**Automated vial sampling workstation for skin-diffusion tests**

**Who needs it, and why**
- Drug-development laboratories measure how fast a drug leaves a cream or patch through a membrane. Staff now draw samples by hand, day and night.
- We build it to order, one customer at a time, about 60 a year. It must be easy to service on the customer's bench.

**What it must do**
- Run twelve glass diffusion cells (15 mm orifice, about 8 mL) and sample all twelve together.
- Take 1 mL from each cell into its own vial, then top the cell up with fresh medium.
- Complete at least 16 sampling times unattended, without a refill of medium.
- Let no air collect under the membrane. Carry nothing over from one sample to the next.
- Hold the cells at 32 or 37 °C, within 1 °C, and stir at 600 rpm.
- Carry 0.5 kg of sampling fittings and lines.

**Must fit**
- Vials: 12 x 32 mm, with 9 mm screw caps and slit septa.
- Bench place: 1,000 mm wide, 900 mm deep and 1,000 mm high, with the cells open for loading.
- Mass: 100 kg at most.
- Mains: 115 or 230 V through an IEC 60320 C14 inlet, 600 W.
- Report printer on RS-232.

**Safety and environment**
- Laboratory equipment safety to IEC 61010-1.
- Buffers and alcohol get spilled; a leak must not reach live parts.
- No moving part within reach may press a hand with more than 150 N.
- Opening the cells stops all motion around them.

**Cost and making**
- A premium instrument: reliable samples matter more than price.
- Our trade is sheet metal and small machined parts, with bought-in drives. The volume pays for no injection-moulding or die-casting tools, and skilled hand-fitting is scarce.

## Design

**1. What a run asks for**

I provide 18 sampling times, so the rack holds 18 x 12 = 216 vials. Each sampling takes about 1.8 mL from a cell (0.8 mL flush, 1 mL sample) and one 240 mL wash. A run therefore uses 18 x (12 x 1.8 + 240) = 4.7 L, and an 8.5 L tank covers it.

**2. Twelve needles in one row**

One needle on an X-Y stage would visit the cells in turn, so the samples would differ in age. Twelve fixed needles sample together and need no Y axis. Rack rows and needles share a 32 mm pitch. Vial columns stand 18 mm apart. From the first column the gantry travels 347 mm to the wash bath and 483 mm to the cells, within a 500 mm stroke.

**3. Cells that tilt to meet the needles**

Twelve upright cells in one line at 32 mm pitch, in 28 mm seats, would leave 4 mm between seats and no room for fingers. I use two rows of six at 64 mm pitch, half a pitch apart, which leaves 36 mm between seats. Each cell has a side arm at 30°. When both rows tilt 30°, their seats pass between each other and all twelve arms stand upright in one line. Tilting also raises the edge of the membrane where a short vent leads up into the arm, so air leaves there as medium enters from below.

A 10 mm funnel gives the 1.6 mm needle 4.2 mm of room each way. Even 3 kg hung 50 mm off the pivot needs only 3 x 9.81 x 0.05 = 1.5 N m; the worm-geared steppers give 4 N m and lock themselves. Pins stop the tilt.

**4. A gantry carried at both ends**

- A beam cantilevered from the rear rail loses. The lift's 115 N, acting 326 mm from the rail, would put 37 N m of roll into its guides.
- The beam therefore rides on a 15 mm profile rail at the rear and a 16 mm rod at the front. Its 35 x 25 mm section bends 0.11 mm under 115 N at mid-span (523 mm).
- The rod sags about 0.5 mm if all 8 kg of gantry hangs on its middle. Needles stop 8 mm above a vial's inner floor and 2 mm above the bath's, so that is harmless.
- A ball screw of 10 mm lead drives the gantry. At 0.25 N m it pushes 2π x 0.25 / 0.010 x 0.9 = 141 N, ample for 8 kg. Without loss it would be 157 N, above the 150 N allowed on a hand.
- Dowels from the guides to the beam keep the needle row square.

**5. Into the septa, and out again**

The lift strokes 130 mm on two profile rails. Its 8 x 2 mm screw locks itself, so it needs no brake. At 0.11 N m, with a third left after friction, it pushes 2π x 0.11 / 0.002 / 3 = 115 N. That is for the way up; on the way down the driver is set to 0.06 N m.

Withdrawing needles would lift the vials. An acetal stripper bar comes down with the needles and stops 1 mm above the caps. I allow 3 N a septum, 36 N in all; two ring magnets and the bar's weight should hold 57 N. Breaking that hold and raising about 3 kg of head with 0.5 kg of fittings and lines takes roughly 92 N, within the lift's 115 N.

Needles are guided only over the top 10 mm of their comb. Below that they hang free in 4.8 mm holes, so comb and stripper do not touch their wet ends. The bath washes about 52 mm of needle; a cell wets 48 mm at most.

**6. Four pumps for 24 syringes**

Twenty-four separate drives would be costly to wire and calibrate. One crossbar moves six plungers, so four drives suffice: two banks of 1 mL syringes for samples and two of 10 mL for medium.

- With a 2:1 belt and 2 mm lead, one full motor step is 0.005 mm, or 0.08 µL in the 4.61 mm bore.
- Six 10 mL syringes at the valves' 3 bar relief need 0.3 x 167 x 6 = 300 N plus seal friction. The drive is rated at 400 N and peaks at 600 N.
- The plungers sit 37 mm in front of the screw. At peak that tips the carriage with 22 N m, shared by two guides that each bear 36.
- A sample line holds an estimated 0.65 mL. The first 0.8 mL goes to waste.

**7. Dry heat**

Water jackets would add two hoses to each tilting cell, and a circulator. Instead, six cells sit in one aluminium block with a 150 W cartridge running past all of them. Each cell has a probe on its glass, and each block a 60 °C cut-out that is reset by hand. A motor under each cell turns a magnet for the stir bar.

**8. Stacked pumps, and a dry room**

Four 222 mm pumps in a row, beside the 210 mm cell unit, would take 1,098 mm. I stack them two over two, with the gantry drive between. Three C-shaped frames reach round the ball screw and carry the upper pair.

Supply, controller, relays and the 24 V fuse block hang on walls behind the cells, in a room no hose enters. The base has drain holes on the wet side. A cable chain carries the lift's cable and the twelve sample tubes. The lid switch is in the enable line of gantry, lift, tilts, stirrers and the wash and drain pumps, so software cannot override it.

**Making 60 a year**

- Panels, tray and rack plates: 5052 sheet, laser cut, bent where needed, and coated.
- Frames, posts, brackets and bars: 6061, laser cut, sawn or milled, with holes drilled in jigs. The thin tongue and knee plate at the beam's ends are 7075.
- Base: 5 mm steel.
- Wetted blocks, needle comb, stripper bar and rack posts: acetal. Donor chambers: turned PTFE.
- Guards, pump covers and lid: blue acrylic, laser cut; pump covers and lid are bent hot, and the medium pumps' covers get a flat top, cemented on. Alcohol crazes stressed acrylic, so all must be annealed after cutting and bending.
- Tank: rotationally moulded HDPE with 3 mm walls and rounded corners. Its mould is simple enough for this volume.
- Dowel seats between saddle, riser, tongue and beam, and between cheeks and heater blocks, are reamed through both mates, which then stay a numbered set.
- Bought: motors, guides, screws, syringes, valves, glass cells, needles, touch panel, supply and cable chain.

**Assembly and service**

1. Fit skids, feet and front rod to the base.
2. Build the cradles with heaters and stirrers; hang them between bulkhead and yoke.
3. Bench-build the pumps; fit the lower pair, then the deck with rail and screw.
4. Fit tray and bath, slide in the tank, and set the rack over its pins.
5. Fit beam, tower, head and chain.
6. Close the bridge; fit upper pumps, back, screen and lid.

The rack lifts out whole. The tank uncouples and slides out to the left. The sample pumps' covers and the guards along the head come off with thumb screws, the medium pumps' covers with a key, and cell hoses have Luer locks.

**Check against the brief**

Changes required below before release are not yet in the model: the needle guard and its switch, a warmer for the medium, a lower gantry torque, a larger flush or a rinse, the stirrers' speed in their order, and a limit on what runs at once.

- Twelve cells together: met, 12 needles for 2 x 6 cells with 15 mm orifices, each of 177 mm² x 46 mm = 8.1 mL.
- 16 sampling times without a refill: met, 18 times and 4.7 L. The waste hoses end at the left edge of the base and need a 5 L vessel, which is not included.
- 1 mL sample and top-up: met by stroke (16.7 mm² x 60 mm); accuracy to be tested by weighing.
- No air: to be tested. No carry-over: not shown; the flush is only 0.8 / 0.65 = 1.2 line volumes. A larger one, or a rinse, must be worked out and tested.
- Within 1 °C: estimated at 0.6 °C; to be tested. Missed after a top-up: 1.8 mL at 22 °C cools a 37 °C cell by 15 x 1.8 / 8.1 = 3.3 °C, so the medium must be warmed on its way. The donors are warmed only at the foot.
- 600 rpm: not shown; the motors' speed must go into their order. Coupling to the stir bar to be tested.
- 0.5 kg of fittings and lines: met; it adds 5 N to the lift's load, 92 N of 115.
- Size: met without the needle guard, about 870 x 760 x 850 mm with lid open, screen turned and tube loops included. Drawing out the tank needs about 320 mm of free bench on the left, 190 more than the 1,000 mm place leaves; the buyer must be asked for it.
- 100 kg: met by estimate, without the needle guard. The pieces add up to about 82 kg dry against my budget of 73, and a full tank makes it 91, which leaves 9 for the guard, and all is to be weighed; the steel base alone is 17.
- Vials, mains inlet and printer: met by 12.2 mm holes for 11.6 mm vials, a C14 inlet and an RS-232 socket.
- 600 W: not shown. The heaters take 300 W, and all ratings add up to 658 W before the circuit boards' own use, the medium's warmer and the supply's losses; what may run at once must be worked out, then measured.
- 150 N on a hand: gantry 141 N, not safely met: the screw's 0.9 is a guess and the moving mass adds a blow, so its driver must be set lower; lift 97 N on the way down; sample pumps 120 N. All to be tested. At 0.11 N m the lift would press with about 150 N, with the weight of the head and its 0.5 kg of fittings and lines, and have no margin. So its driver is set to 0.06 N m on the way down: 2π x 0.06 / 0.002 / 3 = 63 N, or 97 N with that weight, and the septa need only 36. Missed for the needles: they pierce a hand at far less, so before release their way needs a guard whose switch stops gantry and lift; its room and weight are to be worked out. The medium pumps can push 600 N, and an open top would leave a finger 15 mm between their covers and the cable chain. So those covers are closed on top and held by screws that need a key, not a thumb; no gap over 2 mm is left.
- Stop on opening: met. Cutting only gantry, lift and tilts would leave twelve stirrers and the wash and drain pumps turning around the open cells, so the lid switch's enable line also gates their outputs on the controller.
- Leaks and IEC 61010-1: dry room provided, and earth lugs on base, deck, right wall, wing and back panel; to be tested, with the bond to the other panels. There is no separate emergency stop; the mains rocker cuts everything.
- Cost: not costed. Wing, tower cover, bridge cover, screen case and the tray's corners still need their edges brushed by hand, labour I would rather avoid.

design.py (build123d, millimetres) builds the pieces and their assembly, and ends with product, the parts list, where each made piece names the folder of its shop programs. Part 1 of 6:

FILE: design.py
"""Twelve-cell transdermal diffusion sampler: gantry, needle lift, two tilting heater blocks, four syringe pumps.

Panels and gantry pieces are drawn from the machine's datum (bench level, front edge of the base), pump pieces
from the foot of the pump's face, cradle pieces from the tilt axis, and repeated small pieces from their own seat.
"""

import math
from functools import cache

from build123d import *


# ---------------------------------------------------------------- base and front rod
BASE_X, BASE_Y, BASE_Z, BASE_T = (-12, 660), (0, 660), 80, 5
BASE_MID = sum(BASE_X) / 2
SKID_L, SKID_W, SKID_H, SKID_Y = 640, 30, 25, (65, 595)
SKID_Z = BASE_Z - BASE_T - SKID_H
FOOT_SPAN, FOOT_D, SKID_SCREW_SPAN, SKID_SUNK = 528, 49, 472, 9.4
BASE_DRAINS, BASE_DRAIN_D = [(100, 550), (330, 550), (550, 380)], 14  # a leak runs out here
ROD_D, ROD_Y, ROD_Z, ROD_SEAT = 16, 27, 102, 16
END_W, END_D, END_H, END_FACES, END_SCREW_Y, END_SIDE_Z = 24, 50, 46, (29, 628), (-16, 16), 38

# ---------------------------------------------------------------- rack, tray, bath and tank
COLUMNS, ROWS, COLUMN_PITCH, ROW_PITCH = 18, 12, 18, 32
NEEDLE_X, MID_Y = 67, 224
ROW_Y = [MID_Y + (k - (ROWS - 1) / 2) * ROW_PITCH for k in range(ROWS)]
VIAL_XY = [(NEEDLE_X + i * COLUMN_PITCH, y) for i in range(COLUMNS) for y in ROW_Y]
VIAL_D, VIAL_H = 11.6, 32  # 12 x 32 autosampler vial, 9 mm screw neck
RACK_X, RACK_Y, RACK_Z, RACK_T, SPACER_H = (52, 388), (32, 416), 276, 2, 6
RACK_POST_Y = (64, MID_Y, 384)
RACK_POSTS = [(x, y) for x in (79, 173, 267, 361) for y in RACK_POST_Y]
RACK_POST_D, RACK_POST_TAP = 8, 9
# The rack lifts out whole. It drops over two coned pins on its left; missed or turned round, it stands on their tips, 28 too high
RACK_PINS, RACK_PIN, RACK_PIN_CONE, RACK_PIN_TAP, RACK_PIN_PLAY = [(97, y) for y in RACK_POST_Y[::2]], (10, 86), (3, 12), 12, 0.5
TRAY_X, TRAY_Y, TRAY_Z, SHEET = (50, 436), (25, 423), (216, 240), 2
TRAY_FLOOR = TRAY_Z[0] + SHEET
STAND_X, STAND_L, STAND_FLANGE, STAND_T = 404, 260, 26, 3
STAND_HOLE_X, STAND_HOLE_Y = (17, -14), (-96, 96)
BATH_X, BATH_Y, BATH_TOP, BATH_WALL = (396, 432), (29, 419), 297, 6
BATH_MID = sum(BATH_X) / 2
BATH_MOUTH, TROUGH_W, TROUGH_Y, BATH_FLOOR, SUMP_L, SUMP_FLOOR = 4, 12, (37, 411), 233, 24, 227  # 240 mL up to the overflow
BATH_INLET, BATH_DRAIN, BATH_OVERFLOW = (BATH_X[1], ROW_Y[0], 254), (BATH_MID, BATH_Y[1], 231), (BATH_MID, BATH_Y[1], 288)  # in at the front, out at the rear
DRAIN_NOTCH = 12
TANK_X, TANK_Y, TANK_H, TANK_R, TANK_WALL = (100, 400), (65, 405), 126, 10, 3
TANK_STEP_Y, TANK_STEP_Z = 120, (120, 143)  # its front is set back at the foot
DISH_R, DISH_DEPTH = (125, 80), 7
# Its roof steps down at the rear to a spin-welded neck that takes a hand. Drawn out, the tank is filled there to 8.5 L, poured empty and wiped
ROOF_STEP_Y, TANK_NECK_H, TANK_MOUTH = (245, 268), 20, 106
TANK_NECK_D, TANK_NECK_BORE, TANK_CAP_H, TANK_THREAD = 110, 100, 15, (10, 5)  # 110-400 closure: the thread's length and pitch
TANK_TOP = BASE_Z + TANK_H
TANK_NECK_AT = (172, 333, TANK_TOP - TANK_NECK_H)
TANK_PORT, TANK_HOLE, SEAL_GAP, SEAL_WALL = (TANK_X[0], 225, 184), 16, 2, 2.5  # the seal is squeezed by a fifth
TRAY_POST, TRAY_POSTS = 10, [(72, y) for y in (TANK_Y[0] - 6.5, TANK_Y[1] + 6.5)]  # the uncoupled tank slides out to the left between them
HEADER_AT, HEADER, HEADER_X = (250, 420, BASE_Z), (100, 16, 15), (-30, -15, 0, 15, 30)
TUBE, HOSE, MAIN_HOSE = 3.2, 5, 8  # soft lines of 1.6, 3 and 5 bore
BARB = {TUBE: (2.1, 1.2), HOSE: (3.7, 2.5), MAIN_HOSE: (6, 4.2)}  # crest and bore of the barb that each goes over
BARB_L = 6

# ---------------------------------------------------------------- cabinet
POST_W, POST_D, POST_H, POST_END_Y, POST_SIDE_Y = 15, 20, 290, 14, 5
POST_SIDE_Z, POST_FACE_Z = (10, 280), (83, 240)
LOWER_Y, FRONT_Y, BACK_Y, WING_X, WING_Z = 490, 520, 658, 706, 112
DECK_Z, DECK_T = BASE_Z + POST_H, 6
DECK_TOP = DECK_Z + DECK_T
PILLAR, PILLAR_H, PILLAR_END_X, PILLAR_FACE_X, PILLAR_FACE_Z = 20, 75, -4, 5, (6, 69)
ROOF_Z = DECK_TOP + PILLAR_H
# Three C-frames reach round the gantry's screw and carry the upper pumps, on two rows of screws at top and foot
FRAME_X, FRAME_T, FRAME_SCREW_Y, FRAME_THROAT, FRAME_JAWS, FRAME_WAY = (16, 212, 420), 12, (582, 648), 626, (388, 433), (642, 405)
SLOT_X, SLOT_Y, SLOT_Z = (20, 647), 572, 447  # the opening in which the gantry's tongue travels
SHIM_T, FLOOR_T = 8, 4
FLOOR_Z = ROOF_Z + SHEET + SHIM_T
UPPER_Z, UPPER_BACK = FLOOR_Z + FLOOR_T, 640
SWITCH_AT, SWITCH_CUT = (680, 287), (20, 26)
FAN_AT, FAN_PITCH, FAN_T, INLET_AT = (540, 270), 71.5, 25, (590, 170)  # 80 mm fan; IEC 60320 C14 inlet
DE9_SHELL, DE9_CUT, DE9_PITCH = (19.3, 10.7), (20, 11.4), 25  # the rear shell of a D-sub DE-9 passes through the panel
BRIDGE_T, ROOF_TAB = 3, (26, 18)
# Supply, controller, relays and fuses hang on the walls of a dry room behind the cell unit, which no hose enters
SUPPLY_SEAT, SUPPLY_SIZE, INTAKE_AT, VENT_AT, PRINTER_AT = (572, 222), (225, 124, 41), (520, 125), (170, 140), (500, 190)
RELAY_X, RELAY_Z, RELAY_HOLES, FUSE_Z, FUSE_BLOCK, FUSE_HOLES = (500, 570), 125, (-23.8, 23.8), 208, (84, 32, 30), (-48, 48)
WAY_D, DECK_HOLE, SWITCH_HOLE, LOOM_D, DRY_HOLE = 16, (622, 645), (590, 351), 25, (600, 335)  # cable ways
HOSE_RISER, CABLE_RISER = RISERS = [(x, 630) for x in (240, 270)]  # ways to the upper pumps
PLUG_WAY, CHAIN_HOLE = 14, (13.5, 505)  # the lift's cable passes with its plugs on
WING_FOOT, WING_SCREW_Y, LUG_T, TOOTHED_T = (77, 108), (556, 628), 1, 0.5
MAIN_BOARD, MAIN_AT, PUMP_BOARD, BOARD_T, BOARD_INSET = (200, 100), (580, 210), (100, 64), 1.6, 4

MAIN_PROPS = [(-17, 46, BOARD_T), (9, -46, BOARD_T)]  # screws between the sockets
MAIN_SOCKETS = {"gantry": (-72, 42), "lift": (-38, 42), "tilt left": (4, 42), "tilt right": (38, 42), "power": (76, 41), "bus": (-78, -42), "screen": (-60, -42),
                "probes": (-20, -42), "relays": (26, -42), "wash pump": (42, -42), "drain pump": (56, -42), "stirrers": (72, -42), "fan": (90, 0), "lid": (-90, 0), "printer": (44, -8)}
PH_PITCH = 2  # JST PH: the plugs of the relays and the lid switch fit none of the XH sockets
PUMP_SOCKETS = {"power": (-30, -25), "bus": (-12, -26), "motor": (22, -26), "home": (42, 2), "selector": (42, 15), **{f"valve {k + 1}": (12 * k - 30, 26) for k in range(6)}}

# ---------------------------------------------------------------- gantry
TRAVEL = 500
BUSH_BLOCK_X, BUSH_BLOCK_H = (34, 124), 38
BEAM_X, BEAM_Y, BEAM_Z = (89, 124), (36, 516), (428, 453)
BEAM_MID, BEAM_LEVEL = sum(BEAM_X) / 2, 440
LEG_Y, LEG_Z, KNEE_T = (-13, 2), (84, 412), 8
LEG_PINS = [(BEAM_MID - 11 * s, LEG_Y[1], ROD_Z + 11 * s) for s in (1, -1)]  # two dowels take the gantry's tipping moment
HOOD_X, HOOD_T, HOOD_SKIRT = (78, 134), 1.5, 358
HOOD_PATH = [(-20, HOOD_SKIRT), (-20, 413), (28, BEAM_Z[1] + HOOD_T), (157.5, BEAM_Z[1] + HOOD_T)]
TONGUE_Y, TONGUE_T, RISER_L = (440, 566), 5, 74
GUIDE_L, GUIDE_H, GUIDE_W, GUIDE_PITCH, GUIDE_TAP, RAIL_H, RAIL_W = 58, 16, 32, 25, 4, 10, 15  # MGN15H profile guide
GUIDE_SUNK = 3.4  # counterbores of the guides' screws, which stop short of their taps' floors
RAIL_X, RAIL_Y, RAIL_HOLES = (35, 675), 550, range(40, 640, 80)
GUIDE_X, SADDLE_T, LUG_X = (71.5, 141.5), 10, (24, 50)
SADDLE_Z = DECK_TOP + GUIDE_H
SCREW_Y, SCREW_Z, BALL_LEAD = 600, 411, 10  # SFU1210 ball screw
TAIL_X, THRUST_X, THRUST_SEAT, THRUST_CAP_T, MOUNT_X, MOUNT_T = -8, (556, 576), 14, 3, 616, 10
DOWEL_D, DOWEL_L, DOWEL_IN = 4, 12, 7
GUIDE_PINS = [(x, RAIL_Y - (GUIDE_W + DOWEL_D) / 2, SADDLE_Z) for x in GUIDE_X]  # the guide blocks' datum faces bear on these
RISER_PINS, BEAM_PINS = [(BEAM_MID + x, RAIL_Y) for x in (-20, 20)], [(BEAM_MID, y) for y in (458, 510)]  # dowels hold the needle row square to the rail
BEARING_GRIP, BUSH_PLAY = 0.015, 0.03  # ball bearings are pressed in (N7); linear bushes are set in retaining compound
SENSOR, SENSOR_GAP, SENSOR_RISE = (16, 7, 8), 3, 13  # each sensor looks out of its top; a spacer brings the tilt sensors to their gap
NEMA23, NEMA17 = (57, 47.14, 38.1), (42, 31, 22)  # frame, screw square and pilot
NEMA23_FLANGE, NEMA23_HOLE = 5, 5.1
LINK, LINK_H, LINK_W, CHAIN_R, CHAIN_Y = 27, 20, 34, 32.5, 499
CHAIN_Z, CHAIN_END, CHAIN_FIXED, CHAIN_FREE, CHAIN_START = DECK_TOP + LINK_H / 2 + 0.2, 148, 14, 16, 425

# ---------------------------------------------------------------- tower and needle head
STROKE, LEAD, STRIPPER_DROP = 130, 2, 50  # Tr8x2 lead screws
SPINE_X, SPINE_Y, SPINE_TOP = (130, 138), (162, 286), 745
TOWER_X, TOWER_Y, TOWER_T, TOWER_CAP_T = (88, 139.5), (158, 290), 1.5, 8
LIFT_X, LIFT_RAIL_Y, LIFT_RAIL_Z, LIFT_RAIL_HOLES = 106, (MID_Y - 40, MID_Y + 40), (464, 684), (30, 110, 190)
SHELF_Z, PLATE, TOWER_WAY, NUT_WAY = 685, 10, (108, 279), 13
SLIDE_Y, SLIDE_Z = (161, 281), (605, 645)
LIFT_SENSOR_X, FLAG, FLAG_T, FLAG_HOLE_Y = 97, (16, 16, 11), 1.5, 10
HEAD_X, HEAD_Y, HEAD_Z, BAR_H, GUARD_T, GUARD_L = (55, 79), (31, 417), (605, 791), 25, 3, 107
STILE_T = 10
NEEDLE_D, NEEDLE_TIP = 1.6, 365  # 1/16 inch tube
CELL_DIP, VIAL_DIP = 124, 78  # a cell wets 48 of the needle at most; the bath, at the whole stroke, washes 52
NEEDLE_WAY, NEEDLE_RELIEF, COMB_LAND = 2.4, 4.8, 10  # only the top of the comb guides a needle; its wet end hangs free in the comb's relief and in the stripper
PORT_D, PORT_PITCH, PORT_TAP, PORT_FLOOR = 6.35, 0.907, 6, 8.7  # 1/4-28 flat-bottom fluid port; it seals on its floor
COMB_X, COMB_Y, COMB_Z, STRIPPER_Z = (56, 89), (36, 412), (412, 444), (362, 387)
HANGER_Y, HANGER_D, HANGER_Z, HANGER_THREAD, COLLAR_Z, COLLAR_D, COLLAR_H = (MID_Y - 96, MID_Y + 96), 6, (375, 642), 20, 474, 18, 10
HANGER_WAY = 7  # the comb alone guides the hanger rods; they pass freely through the carrier bar
CATCH_D, CATCH_H, CATCH_WEB = 18, 10, 1  # ring magnets under the lower collars' seats
CATCH_Z = COLLAR_Z - STRIPPER_DROP - CATCH_WEB - CATCH_H
BUNDLE_Y, BUNDLE_D, CLIP_Z, CLIP_BORE = (178, 270), 5, (738, 472), 6.6
BEAM_CLIP_XY = (108, 278), (111, 370)  # clips under the beam keep the front bundle, and then both, off the lid and the stripper
TUBE_LOOP = 185  # free tube from a needle to a clip straight across from it; the lowered head takes 165

# ---------------------------------------------------------------- syringe pumps
PUMP_X, PUMP_W, FACE_T = (101, 323), 222, 6
PUMP_EDGE = (PUMP_W - POST_W) / 2
SYRINGE_X, SYRINGE_Y, PUMP_STROKE, PURGE_STROKE = [(k - 2.5) * 21.5 for k in range(6)], -11, 60, 48
MANIFOLD_W, MANIFOLD_D, MANIFOLD_Z, OUTLET_X, OUTLET_Z, COMMON_Z, VALVE_SCREW = 187, 22, (12, 38), -7, 31.5, 25, (5.25, 19)
MANIFOLD_PINS, MANIFOLD_PIN_L, MANIFOLD_SLOT = [(x, 0, 26) for x in (-71, 71)], 16, 1  # two dowels take the syringes' thrust; a slot over one lets the acetal grow
SYRINGE_NOSE, SYRINGE_SEAT, SYRINGE_SEAL = 6.5, 7.5, (5.4, 1.5, 2)  # a 1/4-28 nose seals on a PTFE washer, with half a turn of thread left and its shoulder 1 off the face
COVER_W, COVER_RISE, COVER_Z, COVER_SCREW_Z, COVER_TAB = 186, 26, (39, 289), (60, 163, 265), 312
SHIELD_W, SHIELD_Z, SHIELD_GAP, SHIELD_T = 174, (148, 286), 19, 1.5
CROSSBAR_Z, CARRIAGE_Z, SHELF_LOW, SHELF_HIGH = (158, 170), (149, 177), 120, 248
# Two MGN12H profile guides take the plungers' tipping moment: 11 N m each at the drive's peak, of the 36 that each bears
PUMP_GUIDE, PUMP_GUIDE_PITCH, PUMP_GUIDE_TAP, PUMP_RAIL = (45.4, 27, 13), 20, 3.5, (12, 8)
PUMP_RAIL_X, PUMP_RAIL_Z, PUMP_RAIL_HOLES, CARRIAGE_Y = (-50, 50), (137, 247), (5, 55, 105), (-2, 30, 42)  # nose, back of the wings and back of the boss
PUMP_NUT, PUMP_NUT_FLANGE, PUMP_NUT_PITCH, NUT_FLOAT = (15, 26), (30, 4), 22, 0.6  # each nut finds its screw's line in a wide bore before it is screwed down
BELT_SET, WASHER_T, FEED_Z, FEED_D, FEED_SCREW_X = 0.75, 0.5, 66, 12, 62
DRIVE_W, DRIVE_BACK, DRIVE_Y, BELT_CENTRES = 104, 112, 26, 59.7  # 180-2GT belt
MOTOR_Y, PULLEY_Z, PULLEY_D = DRIVE_Y + BELT_CENTRES, 260, (25, 12.5)  # 40 and 20 teeth
END_PLAY, PUMP_SENSOR_X = 1, 76  # the screw's shoulder stops short of its upper bearing
BACKING_Z, BACKING_T, GROOVE_D = (46, SHIELD_Z[0]), 10, 12
VALVE_W, O_RING, O_RING_SEAT = 21, (2.5, 1), (4.6, 0.8)

# ---------------------------------------------------------------- cell unit
PORT_X, PIVOT_Z, TILT, CELL_DROP = 550, 304, 30, 90  # at full tilt every side arm stands upright on PORT_X
PIVOT_OFF = CELL_DROP * math.sin(math.radians(TILT))
CELL_Y = [y - MID_Y for y in ROW_Y[::2]]
CELL_D, ORIFICE, CELL_FLOOR, MEMBRANE_Z, MEMBRANE_T, FLANGE_D, CELL_FLANGE = 19, 15, -96, -48, 0.2, 25, (24, 5)
WELL_D, PAD_T, ARM_SLOT_X, ARM_SLOT_W = 19.6, 0.5, 5, 8.2  # blown glass has 0.3 a side in its well, 0.6 at flange and arms, and a soft pad under it
ARM, FUNNEL, FUNNEL_CONE, ARM_L = (7, 4.4), (12, 10), (46, 54), 82  # outside and bore; the funnel leads the needle in, and holds 2.5 mL above the vent
VENT, VENT_SLOPE, VENT_LIP = (5, 3), 15, 0.4  # the vent leaves at the membrane, and rises at full tilt
INLET, INLET_X, INLET_BEND, LUER_Z, INLET_NOTCH = (7, 1.5), 20.5, 5, -109, (16, 7)  # the medium's inlet is capillary tube that turns down to a Luer socket
LUER_MOUTH, LUER_L, LUER_TAPER, LUER_THREAD, LUER_COLLAR = 4.3, 7.5, 0.06, (7.8, 5, 2.5), (10.5, 3)  # Luer lock, ISO 80369-7: the thread's diameter, length and pitch
TOOTH, BLOCK_Z, BLOCK_BACK, BLOCK_WEB, BLOCK_L, CHEEK_T = 28, (-108, -42), -40, -72, 384, 8
CHEEK_EDGE, CHEEK_HOLES, CHEEK_PINS, STOP_PIN, STOP_Z = -12, [(-34, -59), (-20, -48)], [(-35, -47), (-19, -62)], (6, 20), -60
HEATER_X, HEATER_Y, HEATER_W, HEATER_GROOVE = -29, (-190, 170), 6, 7  # one cartridge runs past all six cells
PROBE_D, PROBE_Z, PROBE_TIP, STIRRER_SCREW, STIRRER_GAP = 3, -58, (9.2, 11.5), 9.5, 3  # only the probe's soft tip stands in the well, 0.3 into the glass
DONOR_H, DONOR_FLANGE, DONOR_NECK = 24, 8, 19
CLAMP_X, CLAMP_T, CLAMP_TOE, CLAMP_SLIDE = -25, 2, 9, 10
CLAMP_TOP = MEMBRANE_Z + MEMBRANE_T + DONOR_FLANGE + CLAMP_TOE
WALL_T, BAY_X, BAY_Y, BULKHEAD_Y, YOKE_T, YOKE_Z = 4, (450, 652), 9, 448, 12, (140, 319)
FASCIA_X, FASCIA_Z, SILL_Z = (443, 656), (130, 320), 205
LID_X, LID_Y, LID_TOP, LID_T, LID_EAR_Y, LID_SLOT_W = (446, 662), (8, 424), 349, 5, 460, 48
HINGE_X, HINGE_Z, HINGE_Y, LID_OPEN = 669, 204, (135, 323), 100
WASH_X, KNOB_X, SERVICE_Z, SERVICE_PLATE = (482, 576), (530, 624), 352, ((458, 644), (326, 369.5))
SERVICE_Y = BULKHEAD_Y - SHEET
REED_Y, REED_Z, REED, REED_HOLES, REED_GAP = 400, 308, (23, 14, 6), ((-7, -3), (7, -3)), 8  # the switch opens at a gap of 15, with the lid 2 degrees up
LOOM_HOLE, TUBE_HOLE = (PORT_X, 170), (432, 150)

# ---------------------------------------------------------------- screen
SCREEN_AT, PEDESTAL, SPIGOT_D, SPIGOT_H, COLUMN_H, COLUMN_D = (583, 608), (58, 38, 10), 22, 26, 73, (37, 30)
CASE, CASE_FRONT, CASE_T, BEZEL, DISPLAY, SCREEN_CUT = (226, 50, 168), -18, 1.5, (212, 162), (152, 114), (192, 138)
BACK_T, NECK_L, PEDESTAL_HOLES = 3, 12, ((-18, -14), (-18, 14), (18, -14), (18, 14))
SCREEN_LEAN, CASE_GAP = 6, 2  # the lean is bent into the screen's back, and can't be set
BOSS_D, BOSS_H, PLUG_BAY = 20, 5, (60, 14)
NECK_Z = COLUMN_H + BOSS_H
CLAMP_KNOB_Z, NECK_D, COLUMN_BORE, COLUMN_SEAT, SLEEVE_L, LAMP_AT = 16.5, 16, 11, 24, 6, (94, -6, -38)
SWIVEL, TRACK_SWEEP, TRACK_Z, TRACK_W, TRACK_R, TRACK_CUTTER = 160, 152.5, 10, 4.5, 8, 12  # a set screw runs in the spigot's track, and meets its ends

X, Y, Z = Vector(1, 0, 0), Vector(0, 1, 0), Vector(0, 0, 1)
CUT = Mode.SUBTRACT
PITCH = {2.5: 0.45, 3: 0.5, 4: 0.7, 5: 0.8, 6: 1, 8: 1.25, 10: 1.5, PORT_D: PORT_PITCH}
CLEARANCE = {2.5: 2.9, 3: 3.4, 4: 4.5, 5: 5.5, 6: 6.6}
CORE = {2.5: 2.05, 3: 2.5, 4: 3.3, 5: 4.2, 6: 5, PORT_D: 5.5}
CLINCH = {3: (4.2, 6.3, 1.5), 4: (5.4, 7.9, 2)}  # hole, body and height of self-clinching nuts


# ================================================================ features
def facing(point, way, x_dir=None):
    return Plane(point, x_dir=x_dir, z_dir=way).location


def about(middle, width):
    return middle - width / 2, middle + width / 2


def square(u, v, side):
    return [(a, b) for a in about(u, side) for b in about(v, side)]


def rect(u, v, r=0):
    return [(u[0], v[0], r), (u[1], v[0], r), (u[1], v[1], r), (u[0], v[1], r)]


def block(x, y, z, mode=Mode.ADD):
    with Locations((x[0], y[0], z[0])):
        Box(x[1] - x[0], y[1] - y[0], z[1] - z[0], align=Align.MIN, mode=mode)


def slab(axis, span, corners, mode=Mode.ADD):
    """An outline of corners (u, v) or (u, v, radius), extruded over span along X (y, z), Y (x, z) or Z (x, y)."""
    plane = Plane.YZ if axis is X else Plane.XZ if axis is Y else Plane.XY
    with BuildSketch(plane.offset(span[0] * plane.z_dir.dot(axis))) as outline:
        Polygon(*[c[:2] for c in corners], align=None)
        for c in corners:
            if c[2:] and c[2]:
                fillet(outline.vertices().sort_by_distance((*c[:2], 0))[0], c[2])
    extrude(outline.sketch, span[1] - span[0], dir=axis, mode=mode)


def fold(axis, span, path, t, r=None):
    """Sheet of thickness t to the left of path, bent at each corner with the inside radius r."""
    r, points = r or t, [Vector(p) for p in path]
    ways = [(b - a).normalized() for a, b in zip(points, points[1:])]
    near, far = [], []
    for p, a, b in zip(points, ways[:1] + ways, ways + ways[-1:]):
        turn, q = a.cross(b).Z, p + Z.cross(a + b) * (t / (1 + a.dot(b)))
        radii = (0, 0) if abs(turn) < 1e-9 else (r + t, r) if turn > 0 else (r, r + t)
        near.append((p.X, p.Y, radii[0]))
        far.append((q.X, q.Y, radii[1]))
    slab(axis, span, near + far[::-1])


def slot(span, start, end, width):
    """A round-ended slot along Z, between the centres start and end."""
    with BuildSketch(Plane.XY.offset(span[0])) as outline:
        SlotCenterPoint((Vector(start) + end) / 2, end, width)
    extrude(outline.sketch, span[1] - span[0], dir=Z, mode=CUT)


def turned(profile, at=Location(), mode=Mode.ADD):
    """A profile of (radius, height) corners, revolved about the z of at."""
    with BuildSketch(Plane(at * Plane.XZ.location)) as section:
        Polygon(*profile, align=None)
    revolve(section.sketch, Axis(at.position, at.z_axis.direction), mode=mode)


def pins(d, length, points, way, mode=Mode.ADD):
    with Locations(*[facing(p, way) for p in points]):
        Cylinder(d / 2, length, align=(Align.CENTER, Align.CENTER, Align.MIN), mode=mode)


def holes(d, depth, points, way):
    pins(d, depth, points, way, CUT)


def sinks(d, points, way, depth):
    with Locations(*[facing(p, way) for p in points]):
        Cone(d / 2, d / 2 - depth, depth, align=(Align.CENTER, Align.CENTER, Align.MIN), mode=CUT)


def seats(d, depth, points, way):
    """H7 bores with a 0.5 lead-in."""
    holes(d, depth, points, way)
    sinks(d + 1, points, way, 0.6)


def threads(d, depth, points, way):
    """Blind tapped holes; the tap drill goes three pitches deeper."""
    holes(d, depth, points, way)
    holes(CORE[d], depth + round(3 * PITCH[d], 1), points, way)


def dowel_seats(points, way, depth=DOWEL_IN + 2):
    seats(DOWEL_D, depth, points, way)


def grille(span, u, v, count, pitch, length):
    for k in range(count):
        slab(Y, span, rect(about(u + (k - (count - 1) / 2) * pitch, 4), about(v, length), 1.5), CUT)


# ================================================================ fasteners
# Set screws, the thin nuts and all screws on moving parts are set in thread-locker; the knob on the leg has a nylon patch.
STYLES = {
    "Cap screw": ("ISO4762", "blackened steel"), "Flat screw": ("ISO10642", "stainless steel"),
    "Button screw": ("ISO7380", "blackened steel"), "Dome screw": ("ISO7380", "#f4f4f6 paint"), "Set screw": ("ISO4026", "blackened steel"),
    "White thumb screw": (None, "#f7f7f7 plastic"), "Red thumb screw": (None, "#d8232a plastic"), "Black thumb screw": (None, "black plastic"),
}
THUMB_HEADS = {("White thumb screw", 4): (11, 4), ("Red thumb screw", 4): (11, 6), ("Red thumb screw", 6): (26, 9), ("Black thumb screw", 6): (28, 14), ("Black thumb screw", 4): (12, 7)}
FITTED, SCREW_SETS = {}, []


class Screws:
    """Like screws: their heads bear at points, they point along way and clamp grip. They recur in each of frames."""

    def __init__(self, style, d, length, points, way, grip=0, body="frame", frames=(Location(),), sunk=0):
        self.style, self.d, self.length, self.way, self.grip, self.sunk, self.frames = style, d, length, way, grip, sunk, frames
        self.points = [Vector(p) for p in points]
        self.bodies = [body] * len(frames) if isinstance(body, str) else body
        piece = f"{style} M{d}x{length}"
        places = FITTED.setdefault(piece, (self, []))[1]
        self.names = []
        for frame in frames:
            self.names.append([f"{piece}-{len(places) + k + 1}" for k in range(len(points))])
            places += [frame * facing(p, -way) for p in self.points]
        SCREW_SETS.append(self)

    @property
    def entries(self):
        return [p + self.way * self.grip for p in self.points]


def passes(*sets):
    """Clearance holes, with the countersinks or counterbores of the heads."""
    for s in sets:
        holes(CLEARANCE[s.d], s.grip, s.points, s.way)
        if s.style == "Flat screw":
            sinks(2.24 * s.d, s.points, s.way, 0.62 * s.d)
        if s.sunk:
            holes(2 * s.d, s.sunk, [p - s.way * s.sunk for p in s.points], s.way)


def tapped(*sets, through=0):
    for s in sets:
        if through:
            holes(s.d, through, s.entries, s.way)
        else:
            threads(s.d, math.ceil(s.length - s.grip + 1.5 * PITCH[s.d]), s.entries, s.way)


def within(frames, *places):
    return [frame * at for frame in frames for at in places]


def spots(places, point):
    return [(at * Pos(point)).position for at in places]


# ================================================================ places
TURNED = Rot(0, 0, 180)
SKIDS = [Pos(BASE_MID, y, SKID_Z) for y in SKID_Y]
FEET = [Pos(x, y, 0) for y in SKID_Y for x in about(BASE_MID, FOOT_SPAN)]
END_BLOCKS = [Pos(END_FACES[0], ROD_Y, BASE_Z), Pos(END_FACES[1], ROD_Y, BASE_Z) * TURNED]
STAND_AT = Pos(STAND_X, MID_Y, BASE_Z)
PUMPS = [Pos(x, y, z) for y, z in ((LOWER_Y, BASE_Z), (FRONT_Y, UPPER_Z)) for x in PUMP_X]
PLUNGERS = ["media left", "media right", "sample left", "sample right"]
PUMP_POSTS = [at * Pos(x, FACE_T, 0) for at in PUMPS for x in (-PUMP_EDGE, PUMP_EDGE)]
LEFT_X, RIGHT_X = PUMP_X[0] - PUMP_W / 2, PUMP_X[1] + PUMP_W / 2
LOWER_REAR = [Pos(x, BACK_Y, BASE_Z) * TURNED for x in (LEFT_X + POST_W / 2, 340, BAY_X[1] - POST_W / 2, BAY_X[0] - WALL_T - POST_W / 2)]
UPPER_REAR = [Pos(x, UPPER_BACK, UPPER_Z) * TURNED for x in (LEFT_X + POST_W / 2, RIGHT_X - POST_W / 2)]
LOWER_POSTS, UPPER_POSTS = PUMP_POSTS[:4] + LOWER_REAR, PUMP_POSTS[4:] + UPPER_REAR
PILLAR_X = WING_X - 14
FRONT_PILLARS = [Pos(x, FRONT_Y + SHEET + PILLAR / 2, DECK_TOP) for x in (LEFT_X + PILLAR / 2, PILLAR_X)]
REAR_PILLAR, FRAMES = Pos(PILLAR_X, BACK_Y - PILLAR / 2, DECK_TOP), [Pos(x, 0, 0) for x in FRAME_X]
PEDESTAL_FEET = [(SCREEN_AT[0] + x, SCREEN_AT[1] + y, ROOF_Z) for x, y in PEDESTAL_HOLES]  # two on the thrust bracket, one in a clinch nut, one on a pillar
PILLARS = FRONT_PILLARS + [REAR_PILLAR, Pos(*PEDESTAL_FEET[3][:2], DECK_TOP) * Rot(0, 0, 90) * Pos(-PILLAR_END_X, 0, 0)]
CRADLES = [Pos(PORT_X - PIVOT_OFF, MID_Y, PIVOT_Z), Pos(PORT_X + PIVOT_OFF, MID_Y, PIVOT_Z) * TURNED]
TILTS = ["tilt left", "tilt right"]
PIVOT_X = [at.position.X for at in CRADLES]
CELLS = [at * Pos(0, y, 0) for at in CRADLES for y in CELL_Y]
STOP_PINS = spots([Pos(0, BAY_Y + YOKE_T - MID_Y, 0) * at * Rot(0, -TILT, 0) for at in CRADLES], (CHEEK_EDGE + STOP_PIN[0] / 2, 0, STOP_Z))
HINGES = [Pos(HINGE_X, y, HINGE_Z) for y in HINGE_Y]
WASH_PUMPS = [Pos(x, SERVICE_Y, SERVICE_Z) * Rot(0, lean, 0) for x, lean in zip(WASH_X, (40, -40))]
PEDESTAL_AT = Pos(*SCREEN_AT, ROOF_Z + SHEET)
COLUMN_AT = PEDESTAL_AT * Pos(0, 0, PEDESTAL[2])
CASE_AT = COLUMN_AT * Pos(0, 0, COLUMN_H + CASE_GAP) * Rot(-SCREEN_LEAN, 0, 0) * Pos(0, CASE_FRONT, CASE[2] / 2)
SLIDE_MID, SLIDE_BACK, FOOT_TOP = sum(SLIDE_Z) / 2, SPINE_X[0] - GUIDE_H, BEAM_Z[1] + PLATE
TOWER_EXIT = Vector(TOWER_WAY[0], TOWER_Y[1], FOOT_TOP + 7)
GUIDES = [Pos(x, RAIL_Y, DECK_TOP) for x in GUIDE_X] + [facing((SPINE_X[0], y, SLIDE_MID), -X, Z) for y in LIFT_RAIL_Y]
LIFT_RAILS = [facing((SPINE_X[0], y, LIFT_RAIL_Z[0]), -X, Z) for y in LIFT_RAIL_Y]
CARRIAGE_MID, WING_FRONT = sum(CARRIAGE_Z) / 2, FACE_T + PUMP_GUIDE[2]
PUMP_RAILS, PUMP_GUIDES = [within(PUMPS, *[facing((x, FACE_T, z), Y, Z) for x in PUMP_RAIL_X]) for z in (PUMP_RAIL_Z[0], CARRIAGE_MID)]
LIFT_MOTOR_AT, GANTRY_MOTOR_AT = facing((LIFT_X, MID_Y, SHELF_Z + PLATE), -Z, -X), facing((MOUNT_X + MOUNT_T, SCREW_Y, SCREW_Z), -X, Z)
MOTORS = [at * Pos(0, MOTOR_Y, SHELF_HIGH) for at in PUMPS] + [LIFT_MOTOR_AT]
STATORS = [at * Rot(0, 0, -90) for at in MOTORS[:-1]] + MOTORS[-1:]
PUMP_BOARD_AT = facing((0, DRIVE_BACK - 2 - PUMP_BOARD[1] / 2, SHELF_LOW - SPACER_H), -Z, X)
MAIN_BOARD_AT, SUPPLY_AT = facing((BAY_X[0] + SPACER_H, *MAIN_AT), X, -Z), facing((BAY_X[1], *SUPPLY_SEAT), -X, Z)
RELAYS, FUSE_BLOCK_AT = [facing((x, BULKHEAD_Y + PLATE, RELAY_Z), Y, X) for x in RELAY_X], facing((PORT_X, BULKHEAD_Y + PLATE, FUSE_Z), Y, X)
REED_AT = facing((BAY_X[0], REED_Y, REED_Z), X, Y)
LIFT_FOOT, PUMP_FOOT = Vector(LIFT_X, MID_Y, FOOT_TOP), Vector(0, DRIVE_Y, SHELF_LOW + PLATE)
SCREW_FEET = [Pos(LIFT_FOOT)] + [at * Pos(PUMP_FOOT) for at in PUMPS]  # a cap and a lock nut hold each lead screw both ways in its lower bearing
FLAGS = [facing((LIFT_SENSOR_X, TOWER_Y[0] + TOWER_T + SENSOR[2] + SENSOR_GAP, z), Z * s, X * s) for z, s in zip(SLIDE_Z, (-1, 1))]
CLIPS = [facing((TOWER_X[1], y, z), X, way) for y, way in zip(BUNDLE_Y, (Y, -Y)) for z in CLIP_Z]
BEAM_CLIPS = [facing((*p, BEAM_Z[0]), -Z, -X) for p in BEAM_CLIP_XY]
WASTE_X, WASTE_Y = -2, (446, 459, 423)  # where the waste hoses of the four pumps, and the bath's drain with its overflow, are clipped in pairs
WASTE_CLIPS = [Pos(WASTE_X, y, BASE_Z) * Rot(0, 0, turn) for y, turn in zip(WASTE_Y, (-90, 90, -90))]
CLIP_REACH, GUARD_Z = 11, (HEAD_Z[0] + 11, HEAD_Z[1] - 13)
GUARD_HOLE_Y = about(0, 75)
SIDE_GUARDS = [Pos(HEAD_X[1], y, 0) for y in (HEAD_Y[0] + GUARD_L / 2, HEAD_Y[1] - GUARD_L / 2)]
HEAD_ENDS = [Pos(NEEDLE_X, HEAD_Y[0], 0), Pos(NEEDLE_X, HEAD_Y[1], 0) * TURNED]
END_GUARD_Z, STILE_Z, STILE_HOLE_X = (610, 624, 772, 786), (641, 755), (-7, 7)


def board_holes(size):
    return [(x, y, BOARD_T) for x in about(0, size[0] - 2 * BOARD_INSET) for y in about(0, size[1] - 2 * BOARD_INSET)] + MAIN_PROPS * (size == MAIN_BOARD)


def chain_pins(bend):
    """The pins (x, z) of the chain's moving links when the centre of its bend lies at x = bend."""
    def on_path(s):
        a = min(max((s - bend) / CHAIN_R, 0), math.pi)
        return min(s, bend) + CHAIN_R * math.sin(a) - max(s - bend - math.pi * CHAIN_R, 0), CHAIN_Z + CHAIN_R * (1 - math.cos(a))
    runs = [CHAIN_START]
    for _ in range(CHAIN_FREE):
        runs.append(solve(lambda s: math.dist(on_path(s), on_path(runs[-1])) - LINK, runs[-1], runs[-1] + 1.2 * LINK))
    return [on_path(s) for s in runs]


def solve(f, low, high):
    for _ in range(24):
        mid = (low + high) / 2
        low, high = (mid, high) if f(mid) < 0 else (low, mid)
    return low


@cache
def chain(travel=0):
    """Pins and link headings with the gantry so far from home."""
    at = chain_pins(solve(lambda bend: chain_pins(bend)[-1][0] - CHAIN_END - travel, CHAIN_START, CHAIN_START + TRAVEL))
    return at, [math.degrees(math.atan2(abs(b[1] - a[1]), b[0] - a[0])) for a, b in zip(at, at[1:])]


ANCHOR_AT = Pos(CHAIN_START - CHAIN_FIXED * LINK, CHAIN_Y, CHAIN_Z)
LINKS = [ANCHOR_AT * Pos(k * LINK, 0, 0) for k in range(CHAIN_FIXED)] + [Pos(x, CHAIN_Y, z) * Rot(0, -a, 0) for (x, z), a in zip(*chain())]
CHAIN_END_AT = Pos(CHAIN_END, CHAIN_Y, CHAIN_Z + 2 * CHAIN_R) * Rot(0, 180, 0)
ANCHOR_HOLES, CHAIN_END_HOLES = [(-23, y, -8) for y in (-1, 8)], [(CHAIN_END - BEAM_X[1] - 3, y, 16) for y in (-8, 8)]

# ---------------------------------------------------------------- screws of base and cabinet
UNDER, BACK_FACE = BASE_Z - BASE_T, BACK_Y + SHEET
SKID_SCREWS = [Screws("Cap screw", 4, length, [(x, 0, SKID_SUNK) for x in xs], Z, SKID_H - SKID_SUNK, frames=SKIDS, sunk=SKID_SUNK) for length, xs in ((20, [0]), (30, about(0, SKID_SCREW_SPAN)))]
END_SCREWS = Screws("Dome screw", 5, 55, [(-END_W / 2, y, END_H) for y in END_SCREW_Y], -Z, END_H, frames=END_BLOCKS)
POST_FEET = Screws("Cap screw", 4, 16, spots(LOWER_POSTS, (0, POST_END_Y, -BASE_T)), Z, BASE_T)
POST_HEADS = Screws("Flat screw", 4, 16, spots(LOWER_POSTS[:-1], (0, POST_END_Y, POST_H + DECK_T)), -Z, DECK_T)
BULKHEAD_FEET = Screws("Cap screw", 4, 16, [(x, BULKHEAD_Y + PLATE / 2, UNDER) for x in about(PORT_X, 160)], Z, BASE_T)
BULKHEAD_HEAD = Screws("Flat screw", 4, 16, [(PORT_X, BULKHEAD_Y + PLATE / 2, DECK_TOP)], -Z, DECK_T)
SUPPLY_HOLES = [(x, y, 0) for x in about(0, 150) for y in about(0, 60)]
SUPPLY_SCREWS = Screws("Flat screw", 4, 8, [spots([SUPPLY_AT], (x, y, -WALL_T))[0] for x, y, _ in SUPPLY_HOLES], -X, WALL_T)
MAIN_BOARD_SCREWS = Screws("Cap screw", 3, 12, [spots([MAIN_BOARD_AT], p)[0] for p in board_holes(MAIN_BOARD)], -X, BOARD_T + SPACER_H)
RELAY_SCREWS = Screws("Cap screw", 4, 10, [p for x in RELAY_HOLES for p in spots(RELAYS, (x, 0, 3))], -Y, 3)
FUSE_SCREWS = Screws("Cap screw", 4, 10, [spots([FUSE_BLOCK_AT], (x, 0, 3))[0] for x in FUSE_HOLES], -Y, 3)
BASE_EARTH, DECK_EARTH, WALL_EARTH = [Screws("Cap screw", 4, 6, [Vector(p) - way * (LUG_T + TOOTHED_T)], way, LUG_T + TOOTHED_T)
                                      for p, way in (((540, 625, BASE_Z), -Z), ((520, 612, DECK_Z), Z), ((BAY_X[1], 622, SWITCH_HOLE[1]), X))]
HEADER_SCREWS = Screws("Cap screw", 4, 20, [Vector(HEADER_AT) + (x, 0, HEADER[2]) for x in about(0, HEADER[0] - 12)], -Z, HEADER[2])
WASTE_CLIP_SCREWS = Screws("Button screw", 4, 6, spots(WASTE_CLIPS, (CLIP_REACH, 0, 2)), -Z, 2)
PILLAR_FEET = Screws("Flat screw", 4, 16, spots(PILLARS, (PILLAR_END_X, 0, -DECK_T)), Z, DECK_T)
ROOF_SCREWS = Screws("Dome screw", 4, 12, spots([REAR_PILLAR], (PILLAR_END_X, 0, PILLAR_H + SHEET)), -Z, SHEET)
FRAME_FEET = Screws("Flat screw", 4, 16, [(x, y, DECK_Z) for x in FRAME_X for y in FRAME_SCREW_Y], Z, DECK_T)
FLOOR_SCREWS = Screws("Dome screw", 4, 25, [(x, y, UPPER_Z) for x in FRAME_X for y in FRAME_SCREW_Y], -Z, UPPER_Z - ROOF_Z)
BRIDGE_FACE = FRONT_Y + SHEET - BRIDGE_T  # its screws are flush, for the chain runs along it
BRIDGE_SCREWS = Screws("Flat screw", 3, 10, [p for z in PILLAR_FACE_Z for p in spots(FRONT_PILLARS, (PILLAR_FACE_X, -PILLAR / 2 - BRIDGE_T, z))], Y, BRIDGE_T)
TAB_SCREW = Screws("Flat screw", 3, 8, [(SLOT_X[1] + 7, BRIDGE_FACE, ROOF_Z - 8)], Y, BRIDGE_T + SHEET)
FRAME_BACK_Z = FRAME_JAWS[1] - 8
BACK_TOP_SCREWS = Screws("Dome screw", 3, 8, [(x, BACK_FACE, FRAME_BACK_Z) for x in FRAME_X] + spots([REAR_PILLAR], (PILLAR_FACE_X, PILLAR / 2 + SHEET, PILLAR_FACE_Z[1])), -Y, SHEET)
BACK_SCREWS = Screws("Dome screw", 4, 10, [p for z in POST_FACE_Z for p in spots(LOWER_REAR, (0, -SHEET, z))], -Y, SHEET)
LEFT_SCREWS = Screws("Dome screw", 4, 10, [(BASE_X[0], y, BASE_Z + z) for y in (LOWER_Y + FACE_T + POST_SIDE_Y, BACK_Y - POST_SIDE_Y) for z in POST_SIDE_Z], X, SHEET)
WING_SCREWS = Screws("Cap screw", 3, 12, [(WING_X - 14, y, DECK_TOP) for y in WING_SCREW_Y], -Z, DECK_T + SHEET)
WING_FOOT_SCREWS = Screws("Cap screw", 4, 10, [(BAY_X[1], y, WING_FOOT[1] - 10) for y in WING_SCREW_Y], X, WALL_T + SHEET)
WING_STUD = Vector(WING_X - 14, sum(WING_SCREW_Y) / 2, DECK_Z)  # earth
FAN_SCREWS = Screws("Button screw", 4, 35, [(x, BACK_FACE, z) for x, z in square(*FAN_AT, FAN_PITCH)], -Y, SHEET + FAN_T)
INLET_SCREWS = Screws("Button screw", 3, 10, [(x, BACK_FACE + 3, INLET_AT[1]) for x in about(INLET_AT[0], 40)], -Y, 3 + SHEET)
BACK_STUD = Screws("Button screw", 4, 10, [(INLET_AT[0] - 45, BACK_FACE, INLET_AT[1])], -Y, SHEET)  # earth
EARTH_SEATS = [facing(s.entries[0], -s.way, -Y) for s in (BASE_EARTH, DECK_EARTH, WALL_EARTH)] + [facing(BACK_STUD.entries[0], -Y, X), facing(WING_STUD - Z * SHEET, -Z, -X)]
PRINTER_SCREWS = Screws("Button screw", 3, 8, [(x, BACK_FACE + 1, PRINTER_AT[1]) for x in about(PRINTER_AT[0], DE9_PITCH)], -Y, 1 + SHEET)
UPPER_FEET = Screws("Flat screw", 4, 12, spots(UPPER_POSTS, (0, POST_END_Y, -FLOOR_T)), Z, FLOOR_T)
UPPER_HEADS = Screws("Dome screw", 4, 12, spots([UPPER_POSTS[k] for k in (0, 3, 4, 5)], (0, POST_END_Y, POST_H + SHEET)), -Z, SHEET)
SIDE_HOLES = [(y, UPPER_Z + z) for y in (FRONT_Y + FACE_T + POST_SIDE_Y, UPPER_BACK - POST_SIDE_Y) for z in POST_SIDE_Z]
UPPER_LEFT_SCREWS = Screws("Dome screw", 4, 10, [(LEFT_X - SHEET, *p) for p in SIDE_HOLES], X, SHEET)
UPPER_RIGHT_SCREWS = Screws("Dome screw", 4, 10, [(RIGHT_X + SHEET, *p) for p in SIDE_HOLES], -X, SHEET)
UPPER_BACK_SCREWS = Screws("Dome screw", 4, 10, [p for z in POST_FACE_Z for p in spots(UPPER_REAR, (0, -SHEET, z))], -Y, SHEET)
PEDESTAL_SCREWS = Screws("Dome screw", 4, 20, [(x, y, PEDESTAL[2]) for x, y in PEDESTAL_HOLES], -Z, PEDESTAL[2] + SHEET, frames=[PEDESTAL_AT])
COLUMN_KNOB = Screws("Black thumb screw", 6, 12, [(0, -SPIGOT_D / 2 - 12, CLAMP_KNOB_Z)], Y, 0, "screen", [COLUMN_AT])
SWIVEL_SCREW = Screws("Set screw", 4, 8, [(0, TRACK_R + 1 + 8, TRACK_Z)], -Y, 0, "screen", [COLUMN_AT])
SCREEN_SCREWS = Screws("Dome screw", 4, 10, [(x, CASE[1] + BACK_T, z) for x, z in square(0, 0, 75)], -Y, BACK_T, "screen", [CASE_AT])  # VESA 75

# ---------------------------------------------------------------- screws of tray and rack
STAND_FEET = Screws("Cap screw", 4, 8, [(STAND_X + STAND_HOLE_X[0], MID_Y + y, BASE_Z + STAND_T) for y in STAND_HOLE_Y], -Z, STAND_T)
TRAY_POST_FEET = Screws("Flat screw", 4, 16, [(*p, UNDER) for p in TRAY_POSTS], Z, BASE_T)
TRAY_SCREWS = Screws("Button screw", 4, 8, [(*p, TRAY_FLOOR) for p in TRAY_POSTS + [(STAND_X + STAND_HOLE_X[1], MID_Y + y) for y in STAND_HOLE_Y]], -Z, SHEET)
BATH_SCREWS = Screws("Cap screw", 4, 12, [(x, y, TRAY_Z[0]) for x, y in zip(about(BATH_MID, 2 * TROUGH_W), about(MID_Y, 330))], Z, SHEET)  # beside the trough
RACK_PIN_SCREWS = Screws("Button screw", 5, 12, [(*p, TRAY_Z[0]) for p in RACK_PINS], Z, SHEET)
RACK_H = 3 * RACK_T + 2 * SPACER_H
RACK_SCREWS = Screws("Dome screw", 3, 25, [(*p, RACK_Z + RACK_H) for p in RACK_POSTS], -Z, RACK_H)

# ---------------------------------------------------------------- screws of the gantry and its drive
RAIL_SCREWS = Screws("Cap screw", 3, 10, [(RAIL_X[0] + x, RAIL_Y, DECK_TOP + 5.5) for x in RAIL_HOLES], -Z, 5.5)
SADDLE_SCREWS = Screws("Cap screw", 3, 10, [(*p, SADDLE_Z + SADDLE_T - GUIDE_SUNK) for x in GUIDE_X for p in square(x, RAIL_Y, GUIDE_PITCH)], -Z, SADDLE_T - GUIDE_SUNK, "gantry", sunk=GUIDE_SUNK)
BALL_NUT_SCREWS = Screws("Cap screw", 4, 16, [(LUG_X[0] - 8, y, SCREW_Z) for y in about(SCREW_Y, 32)], X, 8, "gantry")
TAIL_FEET = Screws("Cap screw", 4, 16, [(TAIL_X + 6, y, DECK_Z) for y in about(SCREW_Y, 26)], Z, DECK_T)
THRUST_FEET = Screws("Cap screw", 4, 16, [(sum(THRUST_X) / 2, y, DECK_Z) for y in about(SCREW_Y, 26)], Z, DECK_T)
THRUST_CAP_SCREWS = Screws("Button screw", 4, 10, [(THRUST_X[1] + THRUST_CAP_T, y, SCREW_Z) for y in about(SCREW_Y, 31)], -X, THRUST_CAP_T)
MOUNT_FEET = Screws("Cap screw", 4, 16, [(MOUNT_X + MOUNT_T / 2, y, DECK_Z) for y in about(SCREW_Y, 26)], Z, DECK_T)
GANTRY_MOTOR_SCREWS = Screws("Cap screw", 4, 16, [(MOUNT_X + MOUNT_T + NEMA23_FLANGE, *p) for p in square(SCREW_Y, SCREW_Z, NEMA23[1])], -X, NEMA23_FLANGE)
GANTRY_COUPLING_AT = facing((MOUNT_X - 32, SCREW_Y, SCREW_Z), X, Z)
GANTRY_COUPLING_SCREWS = Screws("Set screw", 4, 8, [(11.5, 0, z) for z in (7, 23)], -X, 0, "gantry screw", [GANTRY_COUPLING_AT])
GANTRY_SENSOR_SCREWS = Screws("Cap screw", 4, 12, [(sum(LUG_X) / 2 + x, 578, DECK_Z) for x in (0, TRAVEL)], Z, DECK_T)
TONGUE_TOP = BEAM_Z[1] + TONGUE_T
RISER_SCREWS = Screws("Flat screw", 5, 65, [(x, y, TONGUE_TOP) for x in about(BEAM_MID, RISER_L - 16) for y in about(RAIL_Y, 16)], -Z, TONGUE_TOP - SADDLE_Z - SADDLE_T, "gantry")
TONGUE_SCREWS = Screws("Dome screw", 5, 16, [(x, y, TONGUE_TOP) for x in about(BEAM_MID, 18) for y in (449, 501)], -Z, TONGUE_T, "gantry")
KNEE_X = BEAM_X[1] + KNEE_T
KNEE_LEG_SCREWS = Screws("Flat screw", 5, 20, [(KNEE_X, sum(LEG_Y) / 2, z) for z in (376, 402)], -X, KNEE_T, "gantry")
KNEE_BEAM_SCREWS = Screws("Flat screw", 5, 20, [(KNEE_X, y, BEAM_LEVEL) for y in (52, 98)], -X, KNEE_T, "gantry")
LEG_KNOB = Screws("Red thumb screw", 6, 25, [(BEAM_MID, LEG_Y[0], ROD_Z)], Y, LEG_Y[1] - LEG_Y[0], "gantry")
HOOD_SCREWS = Screws("White thumb screw", 4, 8, [(BEAM_MID, y, BEAM_Z[1] + HOOD_T) for y in (116, 140)], -Z, HOOD_T, "gantry")
ANCHOR_SCREWS = Screws("Button screw", 3, 8, [spots([ANCHOR_AT], p)[0] for p in ANCHOR_HOLES], -Z, 2.2)
CHAIN_END_SCREWS = Screws("Button screw", 4, 10, [spots([CHAIN_END_AT], p)[0] for p in CHAIN_END_HOLES], -X, 3, "gantry")

# ---------------------------------------------------------------- screws of tower and head
SPINE_SCREWS = Screws("Dome screw", 5, 25, [(SPINE_X[1], MID_Y + y, BEAM_LEVEL) for y in (-45, -15, 15, 45)], -X, SPINE_X[1] - BEAM_X[1], "gantry")
TOWER_FOOT_SCREWS = Screws("Flat screw", 5, 20, [(98, y, FOOT_TOP) for y in about(MID_Y, 50)], -Z, PLATE, "gantry")
FOOT_CAP_SCREWS = Screws("Button screw", 4, 10, [(0, y, THRUST_CAP_T) for y in about(0, 26)], -Z, THRUST_CAP_T, ["gantry"] + ["frame"] * len(PUMPS), SCREW_FEET)
SHELF_SCREWS = Screws("Flat screw", 4, 16, [(SPINE_X[1], y, SHELF_Z + PLATE / 2) for y in about(MID_Y, 70)], -X, SPINE_X[1] - SPINE_X[0], "gantry")
TOWER_CAP_SCREWS = Screws("Flat screw", 4, 16, [(sum(SPINE_X) / 2, y, SPINE_TOP + TOWER_CAP_T) for y in about(MID_Y, 40)], -Z, TOWER_CAP_T, "gantry")
LIFT_RAIL_SCREWS = Screws("Cap screw", 3, 10, [(SPINE_X[0] - 5.5, y, LIFT_RAIL_Z[0] + z) for y in LIFT_RAIL_Y for z in LIFT_RAIL_HOLES], X, 5.5, "gantry")
LIFT_MOTOR_SCREWS = Screws("Cap screw", 3, 14, [(*p, SHELF_Z) for p in square(LIFT_X, MID_Y, NEMA17[1])], Z, PLATE, "gantry")
LIFT_COUPLING_AT = facing((LIFT_X, MID_Y, SHELF_Z - 28), Z, -X)
LIFT_COUPLING_SCREWS = Screws("Set screw", 3, 6, [(8, 0, z) for z in (3.5, 21.5)], -X, 0, "lift screw", [LIFT_COUPLING_AT])
SLIDE_SCREWS = Screws("Cap screw", 3, 35, [(HEAD_X[1] + GUIDE_SUNK, *p) for y in LIFT_RAIL_Y for p in square(y, SLIDE_MID, GUIDE_PITCH)], X, SLIDE_BACK - HEAD_X[1] - GUIDE_SUNK, "lift", sunk=GUIDE_SUNK)
LIFT_NUT_SCREWS = Screws("Cap screw", 3, 10, [(LIFT_X, y, SLIDE_Z[1] + 3.5) for y in about(MID_Y, 16)], -Z, 3.5, "lift")
HEAD_SCREWS = Screws("Cap screw", 4, 30, [(HEAD_X[0] + 4.5, MID_Y + y, HEAD_Z[0] + 18) for y in (-ROW_PITCH, 0, ROW_PITCH)], X, HEAD_X[1] - HEAD_X[0] - 4.5, "lift", sunk=4.5)
FLAG_SCREW = Screws("Button screw", 3, 6, [(83, SLIDE_Y[0] - GUARD_T, 641)], Y, GUARD_T, "lift")
SENSOR_FLAG_SCREWS = [Screws("Button screw", 3, 6, spots([at], (0, FLAG_HOLE_Y, FLAG_T)), way, FLAG_T, "lift") for at, way in zip(FLAGS, (Z, -Z))]
STILE_SPOTS = [p for x in STILE_HOLE_X for p in spots(HEAD_ENDS, (x, STILE_T / 2, 0))]
STILE_TOP_SCREWS = Screws("Cap screw", 3, 30, [p + Z * (HEAD_Z[1] - 3.5) for p in STILE_SPOTS], -Z, BAR_H - 3.5, "lift", sunk=3.5)
STILE_FOOT_SCREWS = Screws("Cap screw", 3, 30, [p + Z * (HEAD_Z[0] + 3.5) for p in STILE_SPOTS], Z, BAR_H - 3.5, "lift", sunk=3.5)
END_GUARD_SCREWS = Screws("Button screw", 3, 8, [(0, -GUARD_T, z) for z in END_GUARD_Z], Y, GUARD_T, "lift", HEAD_ENDS)
END_GUARD_KNOBS = Screws("Red thumb screw", 4, 10, [(0, -GUARD_T, z) for z in STILE_Z], Y, GUARD_T, "lift", HEAD_ENDS)
